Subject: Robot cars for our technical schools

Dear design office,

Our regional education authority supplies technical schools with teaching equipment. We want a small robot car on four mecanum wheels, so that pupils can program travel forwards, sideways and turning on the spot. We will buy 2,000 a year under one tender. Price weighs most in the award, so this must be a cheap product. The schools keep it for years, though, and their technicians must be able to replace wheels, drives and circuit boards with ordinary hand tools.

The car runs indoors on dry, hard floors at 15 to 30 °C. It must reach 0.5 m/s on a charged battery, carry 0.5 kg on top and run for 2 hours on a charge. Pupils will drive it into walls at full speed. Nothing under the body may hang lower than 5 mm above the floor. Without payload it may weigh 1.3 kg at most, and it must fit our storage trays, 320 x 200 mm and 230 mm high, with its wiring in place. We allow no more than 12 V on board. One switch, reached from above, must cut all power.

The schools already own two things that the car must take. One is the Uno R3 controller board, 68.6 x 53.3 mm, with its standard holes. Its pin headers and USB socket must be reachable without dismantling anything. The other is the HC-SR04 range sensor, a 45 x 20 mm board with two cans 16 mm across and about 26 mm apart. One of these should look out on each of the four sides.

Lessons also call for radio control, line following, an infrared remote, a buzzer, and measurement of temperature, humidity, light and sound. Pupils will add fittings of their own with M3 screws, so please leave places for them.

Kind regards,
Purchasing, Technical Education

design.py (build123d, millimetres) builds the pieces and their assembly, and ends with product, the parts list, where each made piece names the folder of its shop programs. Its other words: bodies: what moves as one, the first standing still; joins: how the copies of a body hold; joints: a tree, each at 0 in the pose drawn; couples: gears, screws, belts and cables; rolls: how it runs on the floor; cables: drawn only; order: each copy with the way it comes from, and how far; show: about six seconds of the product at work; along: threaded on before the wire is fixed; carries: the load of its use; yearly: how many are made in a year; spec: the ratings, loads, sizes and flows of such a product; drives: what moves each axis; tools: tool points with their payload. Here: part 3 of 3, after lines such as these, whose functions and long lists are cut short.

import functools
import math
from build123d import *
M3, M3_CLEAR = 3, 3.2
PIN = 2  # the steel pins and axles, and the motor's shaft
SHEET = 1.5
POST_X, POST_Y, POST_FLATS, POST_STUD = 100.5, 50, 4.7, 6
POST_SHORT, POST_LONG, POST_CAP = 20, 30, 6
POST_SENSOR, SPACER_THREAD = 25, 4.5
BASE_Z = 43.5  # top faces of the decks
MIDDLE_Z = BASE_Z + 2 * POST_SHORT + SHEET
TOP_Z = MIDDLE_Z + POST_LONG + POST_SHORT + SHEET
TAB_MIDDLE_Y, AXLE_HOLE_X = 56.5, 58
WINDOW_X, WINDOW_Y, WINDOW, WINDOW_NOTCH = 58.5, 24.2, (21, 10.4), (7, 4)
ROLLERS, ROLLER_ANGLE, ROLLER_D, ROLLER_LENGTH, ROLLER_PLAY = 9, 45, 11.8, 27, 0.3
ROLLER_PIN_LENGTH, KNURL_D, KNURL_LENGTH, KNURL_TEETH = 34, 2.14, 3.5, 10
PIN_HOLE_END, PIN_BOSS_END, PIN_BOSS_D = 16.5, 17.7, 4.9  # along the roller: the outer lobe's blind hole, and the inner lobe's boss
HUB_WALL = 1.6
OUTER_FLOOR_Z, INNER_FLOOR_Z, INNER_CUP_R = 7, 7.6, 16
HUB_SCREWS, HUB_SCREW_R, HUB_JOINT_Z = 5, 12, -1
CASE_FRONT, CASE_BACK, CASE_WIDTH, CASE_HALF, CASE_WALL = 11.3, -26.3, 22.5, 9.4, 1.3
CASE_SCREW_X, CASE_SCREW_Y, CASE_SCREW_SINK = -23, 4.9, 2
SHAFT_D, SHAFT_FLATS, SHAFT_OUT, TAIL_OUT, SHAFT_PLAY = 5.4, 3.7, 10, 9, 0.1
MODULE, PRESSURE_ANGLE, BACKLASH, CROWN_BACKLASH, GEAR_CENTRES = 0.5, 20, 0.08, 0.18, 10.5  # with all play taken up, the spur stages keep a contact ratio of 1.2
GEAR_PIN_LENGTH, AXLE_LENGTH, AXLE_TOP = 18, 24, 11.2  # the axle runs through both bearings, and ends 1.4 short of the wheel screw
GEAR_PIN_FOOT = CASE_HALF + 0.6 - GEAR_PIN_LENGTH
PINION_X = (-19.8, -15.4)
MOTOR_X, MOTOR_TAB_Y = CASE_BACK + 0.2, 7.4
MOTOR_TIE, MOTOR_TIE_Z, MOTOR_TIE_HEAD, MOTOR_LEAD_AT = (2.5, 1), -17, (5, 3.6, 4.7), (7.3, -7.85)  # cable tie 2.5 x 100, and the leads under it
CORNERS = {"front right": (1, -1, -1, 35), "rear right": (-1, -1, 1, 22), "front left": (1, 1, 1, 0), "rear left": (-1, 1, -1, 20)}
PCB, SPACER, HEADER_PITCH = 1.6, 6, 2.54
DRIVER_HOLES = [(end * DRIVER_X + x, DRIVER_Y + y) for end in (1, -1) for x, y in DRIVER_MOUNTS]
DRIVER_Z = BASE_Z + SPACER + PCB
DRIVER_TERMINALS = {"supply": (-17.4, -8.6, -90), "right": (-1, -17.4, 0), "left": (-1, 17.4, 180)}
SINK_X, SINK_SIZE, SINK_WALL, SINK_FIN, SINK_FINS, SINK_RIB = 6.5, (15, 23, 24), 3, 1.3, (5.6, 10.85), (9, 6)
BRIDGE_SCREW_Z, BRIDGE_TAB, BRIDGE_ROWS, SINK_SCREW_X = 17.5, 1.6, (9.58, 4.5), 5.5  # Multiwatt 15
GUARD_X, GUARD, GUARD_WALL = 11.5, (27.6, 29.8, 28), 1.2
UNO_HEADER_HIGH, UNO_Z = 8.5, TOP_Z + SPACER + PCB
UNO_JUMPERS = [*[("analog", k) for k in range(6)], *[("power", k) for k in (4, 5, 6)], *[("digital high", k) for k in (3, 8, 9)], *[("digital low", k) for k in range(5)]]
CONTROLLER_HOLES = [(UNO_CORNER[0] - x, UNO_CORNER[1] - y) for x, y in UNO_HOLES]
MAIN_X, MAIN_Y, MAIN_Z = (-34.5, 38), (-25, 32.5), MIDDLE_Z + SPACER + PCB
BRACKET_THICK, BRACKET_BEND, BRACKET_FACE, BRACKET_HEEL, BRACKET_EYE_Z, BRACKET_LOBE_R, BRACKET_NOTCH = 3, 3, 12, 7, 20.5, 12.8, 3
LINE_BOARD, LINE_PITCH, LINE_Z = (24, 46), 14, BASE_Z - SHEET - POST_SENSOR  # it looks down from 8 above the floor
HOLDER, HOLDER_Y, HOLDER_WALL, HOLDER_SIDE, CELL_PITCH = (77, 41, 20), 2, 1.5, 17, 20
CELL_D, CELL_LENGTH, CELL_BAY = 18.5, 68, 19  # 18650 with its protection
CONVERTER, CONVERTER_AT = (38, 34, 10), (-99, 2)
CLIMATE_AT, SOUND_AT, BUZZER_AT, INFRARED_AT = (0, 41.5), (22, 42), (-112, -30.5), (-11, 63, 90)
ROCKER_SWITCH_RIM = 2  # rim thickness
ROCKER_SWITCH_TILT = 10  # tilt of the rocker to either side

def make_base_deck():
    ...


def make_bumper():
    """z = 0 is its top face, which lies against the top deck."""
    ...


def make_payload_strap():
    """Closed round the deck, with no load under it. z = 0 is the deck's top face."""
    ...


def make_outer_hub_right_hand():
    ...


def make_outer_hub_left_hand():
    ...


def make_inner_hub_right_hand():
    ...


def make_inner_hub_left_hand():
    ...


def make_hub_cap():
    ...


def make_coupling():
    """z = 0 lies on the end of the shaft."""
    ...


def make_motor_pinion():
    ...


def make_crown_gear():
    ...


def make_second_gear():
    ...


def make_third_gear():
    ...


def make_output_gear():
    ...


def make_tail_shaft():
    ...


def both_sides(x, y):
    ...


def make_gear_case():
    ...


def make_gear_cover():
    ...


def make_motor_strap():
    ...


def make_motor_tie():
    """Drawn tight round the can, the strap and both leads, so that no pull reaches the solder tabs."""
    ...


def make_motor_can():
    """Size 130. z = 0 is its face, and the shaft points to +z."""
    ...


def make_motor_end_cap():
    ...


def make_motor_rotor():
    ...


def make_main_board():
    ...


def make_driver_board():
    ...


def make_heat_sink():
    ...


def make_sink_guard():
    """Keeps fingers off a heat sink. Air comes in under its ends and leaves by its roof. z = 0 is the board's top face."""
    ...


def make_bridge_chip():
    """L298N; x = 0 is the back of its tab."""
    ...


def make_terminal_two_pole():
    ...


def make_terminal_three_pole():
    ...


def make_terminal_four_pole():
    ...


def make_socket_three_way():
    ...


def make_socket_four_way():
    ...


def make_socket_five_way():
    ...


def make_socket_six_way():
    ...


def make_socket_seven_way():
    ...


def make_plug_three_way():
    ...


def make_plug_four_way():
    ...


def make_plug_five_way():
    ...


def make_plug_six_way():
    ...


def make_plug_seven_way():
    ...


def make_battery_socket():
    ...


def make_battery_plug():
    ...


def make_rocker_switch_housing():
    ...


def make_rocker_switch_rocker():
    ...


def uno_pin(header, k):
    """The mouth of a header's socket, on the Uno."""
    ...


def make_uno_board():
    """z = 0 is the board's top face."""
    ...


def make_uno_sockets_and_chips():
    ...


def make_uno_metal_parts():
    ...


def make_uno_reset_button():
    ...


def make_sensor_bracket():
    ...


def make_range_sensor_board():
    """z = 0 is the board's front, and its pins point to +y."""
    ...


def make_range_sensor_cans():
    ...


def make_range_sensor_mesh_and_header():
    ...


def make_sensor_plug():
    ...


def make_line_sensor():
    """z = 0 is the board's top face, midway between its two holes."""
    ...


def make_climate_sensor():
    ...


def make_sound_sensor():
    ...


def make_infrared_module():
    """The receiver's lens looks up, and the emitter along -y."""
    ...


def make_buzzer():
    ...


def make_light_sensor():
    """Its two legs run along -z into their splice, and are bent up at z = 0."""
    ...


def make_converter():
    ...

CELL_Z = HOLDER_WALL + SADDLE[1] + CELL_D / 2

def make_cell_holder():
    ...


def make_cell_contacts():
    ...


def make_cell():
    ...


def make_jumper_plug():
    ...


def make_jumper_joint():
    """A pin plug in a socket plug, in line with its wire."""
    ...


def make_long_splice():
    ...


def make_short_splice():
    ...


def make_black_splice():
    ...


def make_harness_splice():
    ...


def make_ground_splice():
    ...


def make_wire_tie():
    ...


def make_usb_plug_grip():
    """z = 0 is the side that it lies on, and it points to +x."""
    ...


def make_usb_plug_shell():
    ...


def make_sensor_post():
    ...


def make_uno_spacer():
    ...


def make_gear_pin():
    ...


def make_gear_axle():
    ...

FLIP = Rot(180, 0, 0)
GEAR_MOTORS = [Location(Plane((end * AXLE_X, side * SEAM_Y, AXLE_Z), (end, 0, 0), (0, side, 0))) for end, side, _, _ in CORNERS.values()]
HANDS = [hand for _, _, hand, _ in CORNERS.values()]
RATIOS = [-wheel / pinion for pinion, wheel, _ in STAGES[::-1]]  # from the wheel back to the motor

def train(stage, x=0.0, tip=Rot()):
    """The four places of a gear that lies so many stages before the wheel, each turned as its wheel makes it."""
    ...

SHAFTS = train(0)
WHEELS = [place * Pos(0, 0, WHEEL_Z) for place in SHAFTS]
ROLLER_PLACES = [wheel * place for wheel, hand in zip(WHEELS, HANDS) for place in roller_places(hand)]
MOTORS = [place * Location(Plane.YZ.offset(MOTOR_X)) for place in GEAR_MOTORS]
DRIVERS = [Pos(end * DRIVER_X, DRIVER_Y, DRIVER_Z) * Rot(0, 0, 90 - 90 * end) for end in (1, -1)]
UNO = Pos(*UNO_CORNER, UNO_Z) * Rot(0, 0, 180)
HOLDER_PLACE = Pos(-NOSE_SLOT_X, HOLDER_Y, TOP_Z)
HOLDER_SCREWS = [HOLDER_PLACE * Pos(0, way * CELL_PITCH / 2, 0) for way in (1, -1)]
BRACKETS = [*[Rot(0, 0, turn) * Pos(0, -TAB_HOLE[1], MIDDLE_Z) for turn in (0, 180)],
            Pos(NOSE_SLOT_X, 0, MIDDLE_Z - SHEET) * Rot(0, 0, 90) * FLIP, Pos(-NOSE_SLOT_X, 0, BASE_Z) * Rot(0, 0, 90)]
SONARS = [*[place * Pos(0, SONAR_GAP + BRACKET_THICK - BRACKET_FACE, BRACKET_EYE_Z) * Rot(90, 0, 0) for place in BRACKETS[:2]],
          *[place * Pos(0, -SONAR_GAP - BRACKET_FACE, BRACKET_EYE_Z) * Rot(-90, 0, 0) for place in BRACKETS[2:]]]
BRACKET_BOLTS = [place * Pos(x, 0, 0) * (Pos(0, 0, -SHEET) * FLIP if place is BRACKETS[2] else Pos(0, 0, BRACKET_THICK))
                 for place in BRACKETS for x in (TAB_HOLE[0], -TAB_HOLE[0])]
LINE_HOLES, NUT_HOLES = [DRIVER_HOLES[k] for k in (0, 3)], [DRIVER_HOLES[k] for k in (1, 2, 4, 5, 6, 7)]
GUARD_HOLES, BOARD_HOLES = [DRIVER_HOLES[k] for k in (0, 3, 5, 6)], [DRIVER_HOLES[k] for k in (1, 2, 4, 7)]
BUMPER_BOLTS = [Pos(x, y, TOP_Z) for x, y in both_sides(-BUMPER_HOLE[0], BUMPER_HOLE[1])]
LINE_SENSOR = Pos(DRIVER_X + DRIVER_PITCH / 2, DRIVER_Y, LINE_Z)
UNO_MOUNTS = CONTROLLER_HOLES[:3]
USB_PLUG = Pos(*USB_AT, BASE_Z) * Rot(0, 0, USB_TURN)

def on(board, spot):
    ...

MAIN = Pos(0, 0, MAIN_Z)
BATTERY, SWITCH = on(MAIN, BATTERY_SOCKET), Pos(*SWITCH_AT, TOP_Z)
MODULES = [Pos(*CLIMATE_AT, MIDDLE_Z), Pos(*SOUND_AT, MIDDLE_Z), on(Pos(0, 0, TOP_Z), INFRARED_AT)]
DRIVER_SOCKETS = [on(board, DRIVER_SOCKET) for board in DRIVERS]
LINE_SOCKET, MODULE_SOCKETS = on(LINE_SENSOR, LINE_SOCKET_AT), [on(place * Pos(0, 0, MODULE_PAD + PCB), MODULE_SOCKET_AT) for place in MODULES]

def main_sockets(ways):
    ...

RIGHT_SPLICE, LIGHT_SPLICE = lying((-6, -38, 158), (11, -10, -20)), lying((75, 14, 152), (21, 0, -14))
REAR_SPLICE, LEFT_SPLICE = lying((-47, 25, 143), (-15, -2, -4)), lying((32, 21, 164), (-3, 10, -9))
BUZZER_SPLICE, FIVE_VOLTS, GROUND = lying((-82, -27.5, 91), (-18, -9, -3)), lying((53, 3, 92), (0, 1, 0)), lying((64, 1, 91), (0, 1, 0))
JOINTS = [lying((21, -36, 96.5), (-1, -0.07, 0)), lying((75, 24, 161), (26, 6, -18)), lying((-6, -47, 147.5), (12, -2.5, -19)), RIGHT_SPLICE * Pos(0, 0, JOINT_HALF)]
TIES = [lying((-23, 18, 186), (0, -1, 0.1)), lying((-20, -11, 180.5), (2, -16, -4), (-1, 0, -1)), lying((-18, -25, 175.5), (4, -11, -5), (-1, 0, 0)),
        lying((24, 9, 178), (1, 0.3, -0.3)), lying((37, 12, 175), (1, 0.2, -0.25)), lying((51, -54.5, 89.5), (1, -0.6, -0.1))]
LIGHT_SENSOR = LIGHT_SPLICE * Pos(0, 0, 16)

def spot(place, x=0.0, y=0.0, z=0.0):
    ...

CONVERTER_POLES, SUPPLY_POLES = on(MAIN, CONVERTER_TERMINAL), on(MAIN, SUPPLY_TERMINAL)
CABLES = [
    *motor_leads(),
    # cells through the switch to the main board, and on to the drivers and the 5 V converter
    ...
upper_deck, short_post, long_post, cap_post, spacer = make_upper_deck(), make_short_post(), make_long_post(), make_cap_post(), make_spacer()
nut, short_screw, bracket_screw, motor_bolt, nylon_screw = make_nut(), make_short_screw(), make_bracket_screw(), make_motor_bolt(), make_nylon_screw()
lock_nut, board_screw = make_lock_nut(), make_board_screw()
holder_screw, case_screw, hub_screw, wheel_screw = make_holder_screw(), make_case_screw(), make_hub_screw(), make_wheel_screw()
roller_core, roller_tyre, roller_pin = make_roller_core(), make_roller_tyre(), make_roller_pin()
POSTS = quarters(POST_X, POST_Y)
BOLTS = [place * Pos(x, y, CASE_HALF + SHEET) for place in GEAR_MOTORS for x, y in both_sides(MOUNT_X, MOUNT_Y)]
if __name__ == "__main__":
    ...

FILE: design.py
    SINKS = [board * Pos(SINK_X, 0, 0) for board in DRIVERS]

    def copies(piece, places, more=Pos()):
        return [place * more * piece for place in places]

    def level(z, spots):
        return [Pos(x, y, z) for x, y in spots]

    def wheels(hand):
        return [place for place, its in zip(WHEELS, HANDS) if its == hand]

    assembly = Compound(children=[
        Pos(0, 0, BASE_Z) * make_base_deck(),  # Base deck-1
        Pos(0, 0, MIDDLE_Z) * upper_deck,  # Upper deck-1
        Pos(0, 0, TOP_Z) * upper_deck,  # Upper deck-2
        Pos(0, 0, TOP_Z - SHEET) * make_bumper(),  # Bumper-1
        Pos(0, -WINDOW_Y, TOP_Z) * make_payload_strap(),  # Payload strap-1
        *copies(short_post, [p for z in (BASE_Z, BASE_Z + POST_SHORT, MIDDLE_Z + POST_LONG) for p in level(z, POSTS)]),  # Short post
        *copies(make_sensor_post(), level(BASE_Z - SHEET, LINE_HOLES), FLIP),  # Sensor post
        *copies(long_post, level(MIDDLE_Z, POSTS)),  # Long post
        *copies(cap_post, level(TOP_Z, POSTS)),  # Cap post
        *copies(short_screw, level(BASE_Z - SHEET, POSTS), FLIP),  # Short screw
        *copies(make_gear_case(), GEAR_MOTORS),  # Gear case
        *copies(make_gear_cover(), GEAR_MOTORS),  # Gear cover
        *copies(case_screw, [place * Pos(x, y, CASE_SCREW_SINK - CASE_HALF) for place in GEAR_MOTORS for x, y in both_sides(CASE_SCREW_X, CASE_SCREW_Y)], FLIP),  # Case screw
        *copies(make_motor_strap(), GEAR_MOTORS),  # Motor strap
        *copies(make_motor_tie(), MOTORS, Pos(0, 0, MOTOR_TIE_Z)),  # Motor tie
        *copies(make_motor_can(), MOTORS),  # Motor can
        *copies(make_motor_end_cap(), MOTORS),  # Motor end cap
        *copies(make_motor_rotor(), MOTORS),  # Motor rotor
        *copies(make_motor_pinion(), train(4, PINION_X[0], Rot(0, 90, 0))),  # Motor pinion
        *copies(make_crown_gear(), train(3, -GEAR_CENTRES)),  # Crown gear
        *copies(make_second_gear(), train(2)),  # Second gear
        *copies(make_third_gear(), train(1, -GEAR_CENTRES)),  # Third gear
        *copies(make_output_gear(), SHAFTS),  # Output gear
        *copies(make_tail_shaft(), SHAFTS),  # Tail shaft
        *copies(make_gear_axle(), SHAFTS, Pos(0, 0, AXLE_TOP - AXLE_LENGTH)),  # Gear axle
        *copies(make_gear_pin(), GEAR_MOTORS, Pos(-GEAR_CENTRES, 0, GEAR_PIN_FOOT)),  # Gear pin
        *copies(motor_bolt, BOLTS),  # Motor bolt
        *copies(lock_nut, BOLTS, Pos(0, 0, -SHEET - 2 * CASE_HALF) * FLIP),  # Lock nut
        *copies(make_coupling(), SHAFTS, Pos(0, 0, CASE_HALF + SHAFT_OUT)),  # Coupling
        *copies(make_outer_hub_right_hand(), wheels(1)),  # Outer hub right hand
        *copies(make_outer_hub_left_hand(), wheels(-1)),  # Outer hub left hand
        *copies(make_inner_hub_right_hand(), wheels(1), FLIP),  # Inner hub right hand
        *copies(make_inner_hub_left_hand(), wheels(-1), FLIP),  # Inner hub left hand
        *copies(hub_screw, [wheel * place for wheel in WHEELS for place in PolarLocations(HUB_SCREW_R, HUB_SCREWS)], Pos(0, 0, HUB_JOINT_Z - HUB_WALL) * FLIP),  # Hub screw
        *copies(roller_core, ROLLER_PLACES),  # Roller core
        *copies(roller_tyre, ROLLER_PLACES),  # Roller tyre
        *copies(roller_pin, ROLLER_PLACES, Pos(0, 0, -PIN_BOSS_END)),  # Roller pin
        *copies(wheel_screw, WHEELS, Pos(0, 0, OUTER_FLOOR_Z)),  # Wheel screw
        *copies(make_hub_cap(), WHEELS),  # Hub cap
        *copies(spacer, [*level(BASE_Z, DRIVER_HOLES), *level(MIDDLE_Z, CONTROLLER_HOLES)], Pos(0, 0, SPACER) * FLIP),  # Spacer
        *copies(lock_nut, [*level(BASE_Z - SHEET, NUT_HOLES), *level(LINE_Z - PCB, LINE_HOLES), *level(MIDDLE_Z - SHEET, CONTROLLER_HOLES)], FLIP),  # Lock nut
        *copies(board_screw, [*level(DRIVER_Z, BOARD_HOLES), *level(MAIN_Z, CONTROLLER_HOLES)]),  # Board screw
        *copies(make_uno_spacer(), level(TOP_Z, UNO_MOUNTS)),  # Uno spacer
        *copies(nylon_screw, level(UNO_Z, UNO_MOUNTS)),  # Nylon screw
        *copies(nut, level(TOP_Z - SHEET, UNO_MOUNTS), FLIP),  # Nut
        *copies(make_driver_board(), DRIVERS, Pos(0, 0, -PCB)),  # Driver board
        *copies(make_heat_sink(), SINKS),  # Heat sink
        *copies(make_bridge_chip(), SINKS),  # Bridge chip
        *copies(short_screw, SINKS, Pos(-BRIDGE_TAB, 0, BRIDGE_SCREW_Z) * Rot(0, -90, 0)),  # Short screw
        *copies(short_screw, SINKS, Pos(SINK_SCREW_X, 0, -PCB) * FLIP),  # Short screw
        *copies(make_sink_guard(), DRIVERS),  # Sink guard
        *copies(short_screw, level(DRIVER_Z + GUARD_WALL, GUARD_HOLES)),  # Short screw
        *copies(make_terminal_two_pole(), [on(board, at) for board in DRIVERS for at in DRIVER_TERMINALS.values()]),  # Terminal two pole
        MAIN * Pos(0, 0, -PCB) * make_main_board(),  # Main board-1
        CONVERTER_POLES * make_terminal_three_pole(),  # Terminal three pole-1
        SUPPLY_POLES * make_terminal_four_pole(),  # Terminal four pole-1
        BATTERY * make_battery_socket(),  # Battery socket-1
        BATTERY * make_battery_plug(),  # Battery plug-1
        SWITCH * make_rocker_switch_housing(),  # Main switch-1
        SWITCH * make_rocker_switch_rocker(),  # Main switch lever-1
        *copies(make_socket_three_way(), main_sockets(3)),  # Socket three way
        *copies(make_socket_four_way(), main_sockets(4)),  # Socket four way
        *copies(make_socket_five_way(), main_sockets(5)),  # Socket five way
        *copies(make_socket_six_way(), [*main_sockets(6), *DRIVER_SOCKETS]),  # Socket six way
        *copies(make_socket_seven_way(), main_sockets(7)),  # Socket seven way
        *copies(make_plug_three_way(), [*main_sockets(3), MODULE_SOCKETS[1]]),  # Plug three way
        *copies(make_plug_four_way(), [*main_sockets(4), *MODULE_SOCKETS[::2]]),  # Plug four way
        *copies(make_plug_five_way(), [*main_sockets(5), LINE_SOCKET]),  # Plug five way
        *copies(make_plug_six_way(), [*main_sockets(6), *DRIVER_SOCKETS]),  # Plug six way
        *copies(make_plug_seven_way(), main_sockets(7)),  # Plug seven way
        UNO * make_uno_board(),  # Uno board-1
        UNO * make_uno_sockets_and_chips(),  # Uno sockets and chips-1
        UNO * make_uno_metal_parts(),  # Uno metal parts-1
        UNO * make_uno_reset_button(),  # Uno reset button-1
        *copies(make_jumper_plug(), [UNO * Pos(*uno_pin(*pin)) for pin in UNO_JUMPERS]),  # Jumper plug
        *copies(make_sensor_bracket(), BRACKETS),  # Sensor bracket
        *copies(bracket_screw, [*BRACKET_BOLTS, *BUMPER_BOLTS]),  # Bracket screw
        *copies(lock_nut, BRACKET_BOLTS, Pos(0, 0, -BRACKET_THICK - SHEET) * FLIP),  # Lock nut
        *copies(lock_nut, BUMPER_BOLTS, Pos(0, 0, -2 * SHEET) * FLIP),  # Lock nut
        *copies(make_range_sensor_board(), SONARS),  # Range sensor board
        *copies(make_range_sensor_cans(), SONARS),  # Range sensor cans
        *copies(make_range_sensor_mesh_and_header(), SONARS),  # Range sensor mesh and header
        *copies(make_sensor_plug(), SONARS),  # Sensor plug

        LINE_SENSOR * make_line_sensor(),  # Line sensor-1
        MODULES[0] * make_climate_sensor(),  # Climate sensor-1
        MODULES[1] * make_sound_sensor(),  # Sound sensor-1
        MODULES[2] * make_infrared_module(),  # Infrared module-1
        Pos(*BUZZER_AT, MIDDLE_Z - SHEET) * make_buzzer(),  # Buzzer-1
        LIGHT_SENSOR * make_light_sensor(),  # Light sensor-1
        Pos(*CONVERTER_AT, MIDDLE_Z) * make_converter(),  # Converter-1
        HOLDER_PLACE * make_cell_holder(),  # Cell holder-1
        HOLDER_PLACE * make_cell_contacts(),  # Cell contacts-1
        *copies(holder_screw, HOLDER_SCREWS, Pos(0, 0, HOLDER_WALL)),  # Holder screw
        *copies(nut, HOLDER_SCREWS, Pos(0, 0, -SHEET) * FLIP),  # Nut
        *copies(make_cell(), [HOLDER_PLACE * Rot(0, 0, turn) for turn in (0, 180)], Pos(HOLDER[0] / 2 - HOLDER_WALL - 1 - CELL_LENGTH, CELL_PITCH / 2, CELL_Z) * Rot(0, 90, 0)),  # Cell
        *copies(make_long_splice(), [RIGHT_SPLICE, LIGHT_SPLICE]),  # Long splice
        *copies(make_short_splice(), [REAR_SPLICE, LEFT_SPLICE]),  # Short splice
        BUZZER_SPLICE * make_black_splice(),  # Black splice-1
        FIVE_VOLTS * make_harness_splice(),  # Harness splice-1
        GROUND * make_ground_splice(),  # Ground splice-1
        *copies(make_jumper_joint(), JOINTS),  # Jumper joint
        *copies(make_wire_tie(), TIES),  # Wire tie
        USB_PLUG * make_usb_plug_grip(),  # USB plug grip-1
        USB_PLUG * make_usb_plug_shell(),  # USB plug shell-1
    ])


# ---------------------------------------------------------------- the product

def named(piece, *numbers):
    return [f"{piece}-{n}" for n in numbers]


def run_of(piece, first, count):
    return named(piece, *range(first, first + count))


def way(place, x=0, y=0, z=1):
    return [round(v, 4) for v in (place * Pos(x, y, z)).position - place.position]


def put(copies, toward=(0, 0, 1), travel=30):
    return {"put": [copies] if isinstance(copies, str) else copies, "from": list(toward), "travel": travel}


def made(name, material, finish, **more):
    return {name: {"folder": name.lower().replace(" ", "_"), "material": material, "finish": finish, **more}}


def bought(name, what, material, finish, grams, **more):
    return {name: {"bought": what, "material": material, "finish": finish, "grams": grams, **more}}


def m3(male, z0, z1):
    return {"male": male, "d": M3, "pitch": 0.5, "from": [0, 0, z0], "to": [0, 0, z1]}


def post_threads(length, depth):
    return [m3(False, 0, depth), m3(True, length, length + POST_STUD)]


ORANGE, CASE_YELLOW, BOARD_BLUE, TERMINAL_BLUE, TAPE_RED = "#e8861a plastic", "#f2c013 plastic", "#173a5c plastic", "#2f6ea8 plastic", "#a51c26 plastic"
MOTOR = "brushed DC motor 130, 6 V, 9800 rpm, 1 A stalled, with knurled shaft and 100 nF suppression capacitor"
UNO_NAME, SONAR_NAME = "Uno R3 controller module, 5 V 0.3 W", "HC-SR04 ultrasonic range sensor module, 5 V 15 mA"
HOLDER_NAME = "battery holder 2 x 18650 in series, 77 x 41 x 20, a hole amid each bay, with leads"
SWITCH_NAME, USB_NAME = "rectangular rocker switch 21 x 15, cut-out 19.2 x 13, 1-pole, 10 A", "USB-A plug with serial adapter, on its lead"
WAYS = {3: "three", 4: "four", 5: "five", 6: "six", 7: "seven"}
PIECES = {
    **made("Base deck", "aluminium 5052-H32", "#c9cdd1 anodised aluminium"),
    **made("Upper deck", "aluminium 5052-H32", "#e4e8ec paint"),  # the paint is a powder coat
    **made("Sensor bracket", "acrylic", "clear"),
    **made("Outer hub right hand", "ABS", ORANGE), **made("Outer hub left hand", "ABS", ORANGE),
    **made("Inner hub right hand", "ABS", ORANGE), **made("Inner hub left hand", "ABS", ORANGE),
    **made("Roller core", "PA6", "#77797c plastic"), **made("Roller tyre", "TPE", "black rubber"),
    **made("Hub cap", "PP", "black plastic"), **made("Coupling", "PA6", "white plastic"),
    **made("Gear case", "ABS", CASE_YELLOW), **made("Gear cover", "ABS", CASE_YELLOW),
    **made("Motor pinion", "acetal (POM)", "white plastic"), **made("Crown gear", "PA6", "white plastic"),
    **made("Second gear", "acetal (POM)", "white plastic"), **made("Third gear", "PA6", "white plastic"),
    **made("Output gear", "acetal (POM)", "white plastic"), **made("Tail shaft", "acetal (POM)", "white plastic"),
    **made("Motor strap", "PET", "clear", flexible=True),
    **made("Main board", "FR4", BOARD_BLUE), **made("Driver board", "FR4", "#9c1f24 plastic"),
    **made("Heat sink", "aluminium 6063-T6", "black anodised aluminium"),
    **made("Sink guard", "PA6", "black plastic"), **made("Bumper", "aluminium 5052-H32", "#e4e8ec paint"),
    **bought("Motor can", MOTOR, "steel", "zinc steel", 14.5), **bought("Motor end cap", MOTOR, "nylon", "black plastic", 1.8), **bought("Motor rotor", MOTOR, "steel", "steel", 0.9),
    **bought("Roller pin", f"steel pin {PIN} x {ROLLER_PIN_LENGTH}, one end knurled to {KNURL_D}", "steel", "zinc steel", 0.84),
    "Gear pin": {"bought": f"ISO2338 {PIN}x{GEAR_PIN_LENGTH}"},
    **bought("Gear axle", f"hardened and ground steel shaft {PIN} x {AXLE_LENGTH}, 58 HRC", "hardened steel", "steel", 0.59),
    "Hub screw": {"bought": "TAPPING 2.2x6.5"}, "Case screw": {"bought": "TAPPING 2.2x13"}, "Wheel screw": {"bought": "TAPPING 2.2x28"},
    "Board screw": {"bought": "ISO7045 M3x5"}, "Short screw": {"bought": "ISO7045 M3x6"}, "Bracket screw": {"bought": "ISO7045 M3x10"}, "Motor bolt": {"bought": "ISO7045 M3x25"},
    "Lock nut": {"bought": "ISO10511 M3"}, "Nut": {"bought": "ISO4032 M3"},  # the plain nuts go on the nylon screws, which grip them
    **bought("Nylon screw", "nylon pan head screw M3 x 12", "nylon", "black plastic", 0.1, threads=[m3(True, 0, -12)]),
    **bought("Holder screw", "nylon countersunk screw M3 x 6", "nylon", "black plastic", 0.1, threads=[m3(True, -1.3, -6)]),
    **bought("Short post", "male-female hexagon standoff M3 x 20 + 6, 4.7 across flats, brass", "brass", "brass", 3.2, threads=post_threads(POST_SHORT, POST_STUD + 1)),
    **bought("Long post", "male-female hexagon standoff M3 x 30 + 6, 4.7 across flats, brass", "brass", "brass", 4.8, threads=post_threads(POST_LONG, POST_STUD + 1)),
    **bought("Cap post", "hexagon standoff M3 x 6, female-female, 4.7 across flats, brass", "brass", "brass", 0.7, threads=[m3(False, 0, POST_CAP)]),
    **bought("Sensor post", "male-female hexagon standoff M3 x 25 + 6, 4.7 across flats, brass", "brass", "brass", 4, threads=post_threads(POST_SENSOR, POST_STUD + 1)),
    **bought("Spacer", "male-female hexagon standoff M3 x 6 + 6, 4.7 across flats, brass", "brass", "brass", 1, threads=post_threads(SPACER, SPACER_THREAD)),
    **bought("Uno spacer", "nylon spacer sleeve M3 x 6, plain, outside 6", "nylon", "black plastic", 0.14),
    **bought("Bridge chip", "L298N dual H-bridge chip, Multiwatt 15, 2 A a bridge", "epoxy", "black plastic", 5),
    **bought("Terminal two pole", "terminal block, 2 poles, pcb 5.00 mm, 10 A", "pa66", TERMINAL_BLUE, 1.8),
    **bought("Terminal three pole", "terminal block, 3 poles, pcb 5.00 mm, 10 A", "pa66", TERMINAL_BLUE, 2.6),
    **bought("Terminal four pole", "terminal block, 4 poles, pcb 5.00 mm, 10 A", "pa66", TERMINAL_BLUE, 3.5),
    **{name: entry for ways, word in WAYS.items() for kind, what in (("Socket", "board socket"), ("Plug", "plug"))
       for name, entry in bought(f"{kind} {word} way", f"JST PH {what}, {ways} ways, 2 A", "pa66", "white plastic", round(0.1 + 0.05 * ways, 2)).items()},
    **bought("Battery socket", "JST VH board socket, 2 ways, 10 A", "pa66", "white plastic", 0.7), **bought("Battery plug", "JST VH plug with latch, 2 ways, 10 A", "pa66", "white plastic", 0.9),
    **bought("Main switch", SWITCH_NAME, "pa66", "black plastic", 3), **bought("Main switch lever", SWITCH_NAME, "pa66", "black plastic", 1),
    **bought("Uno board", UNO_NAME, "FR4", BOARD_BLUE, 12), **bought("Uno sockets and chips", UNO_NAME, "pbt", "black plastic", 6),
    **bought("Uno metal parts", UNO_NAME, "steel", "nickel", 6), **bought("Uno reset button", UNO_NAME, "pbt", "#7a3a30 plastic", 0.1),
    **bought("Range sensor board", SONAR_NAME, "FR4", BOARD_BLUE, 3), **bought("Range sensor cans", SONAR_NAME, "aluminium", "aluminium", 4.5),
    **bought("Range sensor mesh and header", SONAR_NAME, "pbt", "#26282a plastic", 1),
    **bought("Sensor plug", "jumper socket plug, 4 ways, 2.54 mm", "pbt", "black plastic", 0.6), **bought("Jumper plug", "jumper pin plug, 2.54 mm", "pbt", "black plastic", 0.2),
    **bought("Jumper joint", "in-line jumper connector on its wire, 2.54 mm", "pbt", "black plastic", 0.3),
    **bought("Line sensor", "three-channel infrared line sensor module, 3.3 V 30 mA", "FR4", "black plastic", 7),
    **bought("Climate sensor", "AHT10 temperature and humidity sensor module, 3.3 V, on foam tape", "FR4", BOARD_BLUE, 1.5),
    **bought("Sound sensor", "sound sensor module, 5 V, on foam tape", "FR4", BOARD_BLUE, 2),
    **bought("Infrared module", "38 kHz infrared receiver and emitter module, 3.3 V, on foam tape", "FR4", "black plastic", 2),
    **bought("Payload strap", "hook-and-loop strap 10 x 250, nylon", "nylon", "black plastic", 2, flexible=True),
    **bought("Buzzer", "piezo buzzer 12 mm, 5 V, with leads", "pbt", "black plastic", 1.5),
    **bought("Light sensor", "light-dependent resistor 5 mm, with legs", "epoxy", "black plastic", 0.3),
    **bought("Converter", "step-down converter module 7.4 V to 5 V 2 A, in a shrink sleeve, with leads", "FR4", "#7c1a22 plastic", 18),
    **bought("Cell holder", HOLDER_NAME, "pp", "black plastic", 13), **bought("Cell contacts", HOLDER_NAME, "spring steel", "nickel", 1.5, flexible=True),
    **bought("Cell", "18650 lithium-ion cell 3.7 V 2.6 Ah, with protection circuit and PTC thermistor", "steel", "#2b2c30 plastic", 46),
    **bought("Long splice", "tape wound round a wire splice, 26 long", "pvc", TAPE_RED, 1), **bought("Short splice", "tape wound round a wire splice, 16 long", "pvc", TAPE_RED, 0.6),
    **bought("Black splice", "tape wound round a wire splice, 20 long", "pvc", "black plastic", 0.5),
    **bought("Harness splice", "tape wound round the 5 V splice and the Uno's Schottky diode 1N5817, 18 long", "pvc", "#5e1a1e plastic", 1.8),
    **bought("Ground splice", "tape wound round the ground splice, 18 long", "pvc", "black plastic", 0.8),
    **bought("Motor tie", "cable tie 2.5 x 100, nylon, 80 N", "pa66", "black plastic", 0.3, flexible=True),
    **bought("Wire tie", "twist tie round the wires", "pvc", "black plastic", 0.1),
    **bought("USB plug grip", USB_NAME, "pvc", "black plastic", 5), **bought("USB plug shell", USB_NAME, "steel", "nickel", 1.3),
}

BODIES, JOINS, AXES, COUPLES, DRIVES, ROLLS, GROUPS, GEAR_MOTOR_STEPS, WHEEL_STEPS = {"frame": []}, [], [], [], [], [], [], [], []
for n, (corner, (end, side, hand, _)) in enumerate(CORNERS.items(), 1):
    box, wheel, out, back = GEAR_MOTORS[n - 1], f"{corner} wheel", (0, side, 0), (0, -side, 0)
    outer, inner = (f"{half} hub {'right' if hand > 0 else 'left'} hand-{HANDS[:n].count(hand)}" for half in ("Outer", "Inner"))
    rollers, hub_screws = range((n - 1) * ROLLERS + 1, n * ROLLERS + 1), run_of("Hub screw", (n - 1) * HUB_SCREWS + 1, HUB_SCREWS)
    case, cover, strap, can, end_cap, rotor, pinion, crown, second, third, output, tail, axle, pin, coupling, screw, cap = (f"{piece}-{n}" for piece in (
        "Gear case", "Gear cover", "Motor strap", "Motor can", "Motor end cap", "Motor rotor", "Motor pinion", "Crown gear", "Second gear", "Third gear",
        "Output gear", "Tail shaft", "Gear axle", "Gear pin", "Coupling", "Wheel screw", "Hub cap"))
    BODIES[wheel] = [output, tail, axle, coupling, screw, cap, outer, inner, *hub_screws, *named("Roller pin", *rollers)]
    AXES.append({"name": wheel, "type": "hinge", "on": "frame", "moves": wheel, "at": spot(WHEELS[n - 1]), "axis": [0, 1, 0]})
    driver, driving = wheel, output
    for name, members, x, axis, ratio in zip(("third gear", "second gear", "crown gear", "rotor"), ([third], [second], [crown], [pinion, rotor]),
                                             (-GEAR_CENTRES, 0, -GEAR_CENTRES, MOTOR_X), ([0, 1, 0],) * 3 + ([end * side, 0, 0],), RATIOS):
        body = f"{corner} {name}"
        BODIES[body] = members
        AXES.append({"name": body, "type": "hinge", "on": "frame", "moves": body, "at": spot(box, x), "axis": axis})
        COUPLES.append({"follows": body, "drive": driver, "ratio": ratio, "between": [members[0], driving]})
        driver, driving = body, members[0]
    DRIVES.append({"joint": wheel, "by": [can, rotor], "rated": 0.04, "peak": 0.078, "speed": 1140})  # 190 rpm and 0.6 m/s; at 6 V, which full cells give
    ROLLS.append([wheel, *named("Roller tyre", *rollers)])
    JOINS += [[pinion, rotor, "press"], [strap, cover, "snap"], [cap, outer, "snap"], [f"Motor tie-{n}", can, "tie"], [coupling, output, "press"], [coupling, inner, "press"]]
    JOINS += [[axle, output, "press"], [axle, tail, "press"], [pin, case, "press"]]
    roller_steps = []
    for k in rollers:
        place, core, tyre, body = ROLLER_PLACES[k - 1], f"Roller core-{k}", f"Roller tyre-{k}", f"{corner} roller {k - rollers[0] + 1}"
        BODIES[body] = [core, tyre]
        AXES.append({"name": body, "type": "hinge", "on": wheel, "moves": body, "at": spot(place), "axis": way(place)})
        JOINS += [[tyre, core, "overmould"], [f"Roller pin-{k}", inner, "press"]]
        GROUPS.append({"group": body, "steps": [{"put": [core]}, put(tyre, way(place))]})  # the tyre is moulded on, not pushed on
        roller_steps += [put(f"@{body}", way(place, 1, 0, 0), 15), put(f"Roller pin-{k}", way(place, 0, 0, -1), 40)]
    # Gears, shaft bores and the rollers' pins are greased as they go in, which the steps leave out
    GROUPS += [{"group": f"{corner} motor", "steps": [{"put": [can, end_cap, rotor]}, put(pinion, (end, 0, 0), 10)]},
               {"group": f"{corner} gear motor", "steps": [
                   {"put": [case]}, put([tail, pin], out), put(axle, out), put(crown, out), put(f"@{corner} motor", out), put(second, out), put(third, out),
                   put(output, out), put(cover, out), put(run_of("Case screw", 2 * n - 1, 2), back, 15), put(strap, (-end, 0, 0)),
                   {"put": [f"Motor tie-{n}"], "in_place": "tied"}, put(run_of("Lock nut", 2 * n - 1, 2), back, 8)]},
               {"group": wheel, "steps": [{"put": [inner]}, put(outer, out), put(hub_screws, back, 20), *roller_steps]}]
    GEAR_MOTOR_STEPS += [{"put": [f"@{corner} gear motor"], "path": [[0, -13 * side, 0], [0, 0, -30]]}, put(run_of("Motor bolt", 2 * n - 1, 2), out)]
    WHEEL_STEPS += [put(coupling, out), put(f"@{wheel}", out, 45), put(screw, out, 40), put(cap, out, 20)]

BODIES["switch lever"] = ["Main switch lever-1"]
AXES.append({"name": "main switch", "type": "hinge", "on": "frame", "moves": "switch lever", "at": spot(SWITCH, z=ROCKER_SWITCH_RIM / 2), "axis": [0, 1, 0],
             "range": [0, 2 * ROCKER_SWITCH_TILT], "holds_by": ["Main switch lever-1", "Main switch-1"]})

BELOW, JUMPERS = (0, 0, -1), run_of("Jumper plug", 1, len(UNO_JUMPERS))
for n in (1, 2):
    parts = [*run_of("Terminal two pole", 3 * n - 2, 3), f"Socket six way-{2 + n}", f"Bridge chip-{n}"]
    JOINS += [[part, f"Driver board-{n}", "solder"] for part in parts]
    GROUPS.append({"group": f"driver {n}", "steps": [{"put": [f"Driver board-{n}"]}, put(parts), put(f"Heat sink-{n}"), put(f"Short screw-{6 + n}", BELOW, 10),
                                                     put(f"Short screw-{4 + n}", way(DRIVERS[n - 1], -1, 0, 0), 10)]})
MAIN_PLUGS = [f"{word} way-{n}" for ways, word in WAYS.items() for n in range(1, len(main_sockets(ways)) + 1)]
MAIN_PARTS = ["Terminal three pole-1", "Terminal four pole-1", "Battery socket-1", *[f"Socket {name}" for name in MAIN_PLUGS]]
JOINS += [[part, "Main board-1", "solder"] for part in MAIN_PARTS]
GROUPS.append({"group": "main board", "steps": [{"put": ["Main board-1"]}, put(MAIN_PARTS)]})
for n, place in enumerate(SONARS, 1):
    JOINS += [[f"Range sensor cans-{n}", f"Sensor bracket-{n}", "glue"], [f"Sensor plug-{n}", f"Range sensor mesh and header-{n}", "press"]]


def range_sensor_steps(n, bracket_from):
    sensor = [f"Range sensor {part}-{n}" for part in ("board", "cans", "mesh and header")]
    GROUPS.append({"group": f"range sensor {n}", "steps": [{"put": [f"Sensor bracket-{n}"]}, put(sensor, way(SONARS[n - 1], 0, 0, -1), 15)]})
    return [put(f"@range sensor {n}", bracket_from), put(run_of("Bracket screw", 2 * n - 1, 2)), put(run_of("Lock nut", 19 + 2 * n, 2), BELOW, 6),
            put(f"Sensor plug-{n}", way(SONARS[n - 1], 0, 1, 0), 15)]


# Plugs hold by their contact springs, and pull off by hand
JOINS += [*[[f"Plug {name}", f"Socket {name}", "press"] for name in (*MAIN_PLUGS, *named("six way", 3, 4))], ["Battery plug-1", "Battery socket-1", "press"],
          ["Plug five way-2", "Line sensor-1", "press"], ["Plug three way-2", "Sound sensor-1", "press"],
          ["Plug four way-3", "Climate sensor-1", "press"], ["Plug four way-4", "Infrared module-1", "press"],
          ["Main switch-1", "Upper deck-2", "snap"], ["Infrared module-1", "Upper deck-2", "glue"], ["Payload strap-1", "Upper deck-2", "tie"],
          *[[plug_, "Uno sockets and chips-1", "press"] for plug_ in JUMPERS],
          *[[part, "Upper deck-1", "glue"] for part in ("Converter-1", "Climate sensor-1", "Sound sensor-1", "Buzzer-1")],  # by double-sided tape
          *[[cell, "Cell holder-1", "snap"] for cell in named("Cell", 1, 2)], ["USB plug grip-1", "Base deck-1", "rests"],
          ["Long splice-2", "Light sensor-1", "tie"]]  # these 1.3 g hang on the two leads that are soldered to the sensor's legs, and on nothing else

# The terminals are clamped while they lie open: the drivers' before the middle deck goes on, the main board's before the top deck does
STEPS = [
    {"put": ["Base deck-1"]}, *GEAR_MOTOR_STEPS,
    put(run_of("Spacer", 1, 8)), put([*run_of("Lock nut", 9, 6), *named("Sensor post", 1, 2)], BELOW), put(["@driver 1"]), put(["@driver 2"]), put(run_of("Board screw", 1, 4)),
    put(named("Sink guard", 1, 2)), put(run_of("Short screw", 9, 4)),
    put("Line sensor-1", BELOW), put(run_of("Lock nut", 15, 2), BELOW), put(run_of("Plug six way", 3, 2)), put("Plug five way-2", travel=8),
    *range_sensor_steps(4, (0, 0, 1)), put(["USB plug grip-1", "USB plug shell-1"]),
    put(run_of("Short post", 1, 4)), put(run_of("Short screw", 1, 4), BELOW), put(run_of("Short post", 5, 4)),
    {"group": "middle deck", "steps": [
        {"put": ["Upper deck-1"]}, put(run_of("Spacer", 9, 4)), put([*run_of("Lock nut", 17, 4), "Buzzer-1"], BELOW), put("@main board"), put(run_of("Board screw", 5, 4)),
        put(["Converter-1", "Climate sensor-1", "Sound sensor-1"]),
        *range_sensor_steps(1, (0, 0, 1)), *range_sensor_steps(2, (0, 0, 1)), *range_sensor_steps(3, BELOW)]},
    put("@middle deck", travel=60), put([*[f"Plug {name}" for name in MAIN_PLUGS], "Plug three way-2", "Plug four way-3"]),
    put(run_of("Long post", 1, 4)), put(run_of("Short post", 9, 4)),
    # Here and below, the jumper joints come on their wires and are plugged together
    {"put": ["Harness splice-1", "Ground splice-1", "Black splice-1", "Jumper joint-1"], "in_place": "wound"},
    {"group": "top deck", "steps": [
        {"put": ["Upper deck-2"]}, put(run_of("Uno spacer", 1, 3)),
        put(["Uno board-1", "Uno sockets and chips-1", "Uno metal parts-1", "Uno reset button-1"]), put(run_of("Nylon screw", 1, 3)), put(run_of("Nut", 1, 3), BELOW),
        put(["Cell holder-1", "Cell contacts-1"]), put(named("Holder screw", 1, 2)), put(named("Nut", 4, 5), BELOW),
        put("Bumper-1", BELOW), put(run_of("Bracket screw", 9, 2)), put(run_of("Lock nut", 29, 2), BELOW, 6), {"put": ["Payload strap-1"], "in_place": "tied"},
        put(["Main switch-1", "Main switch lever-1"]), put("Infrared module-1")]},
    put("@top deck", travel=60), put(run_of("Cap post", 1, 4)), put(["Battery plug-1", "Plug four way-4"], travel=10),
    *WHEEL_STEPS, put(JUMPERS[::2]), put(JUMPERS[1::2]), put("Light sensor-1"),
    {"put": [*named("Long splice", 1, 2), *named("Short splice", 1, 2), *named("Jumper joint", 2, 3, 4), *run_of("Wire tie", 1, len(TIES))], "in_place": "wound"},
    put(named("Cell", 1, 2))]

product = {
    "name": "Mecanum wheel robot car",
    "yearly": 2000,
    "pieces": PIECES, "bodies": BODIES, "joins": JOINS, "joints": AXES, "couples": COUPLES, "drives": DRIVES,
    "rolls": {"along": [1, 0, 0], "wheels": ROLLS},
    "tools": [{"on": "Upper deck-2", "at": [AXLE_HOLE_X, 0, TOP_Z], "payload_kg": 0.5}],  # it has no tool or tray: the load lies on the top deck
    "carries": [{"on": ["Upper deck-2"], "newtons": 5}],
    "cables": CABLES,
    "order": [*GROUPS, *STEPS],
    "show": [{"move": {"main switch": 2 * ROCKER_SWITCH_TILT}, "seconds": 0.5}, {"move": {"roll": 250}, "seconds": 2}, {"move": {"roll": -100}, "seconds": 2.3},
             {"move": {"roll": 0}, "seconds": 1.2}],
    "spec": {"grams": 1130, "volts": 7.4, "watts": 7, "run_hours": 2},
}
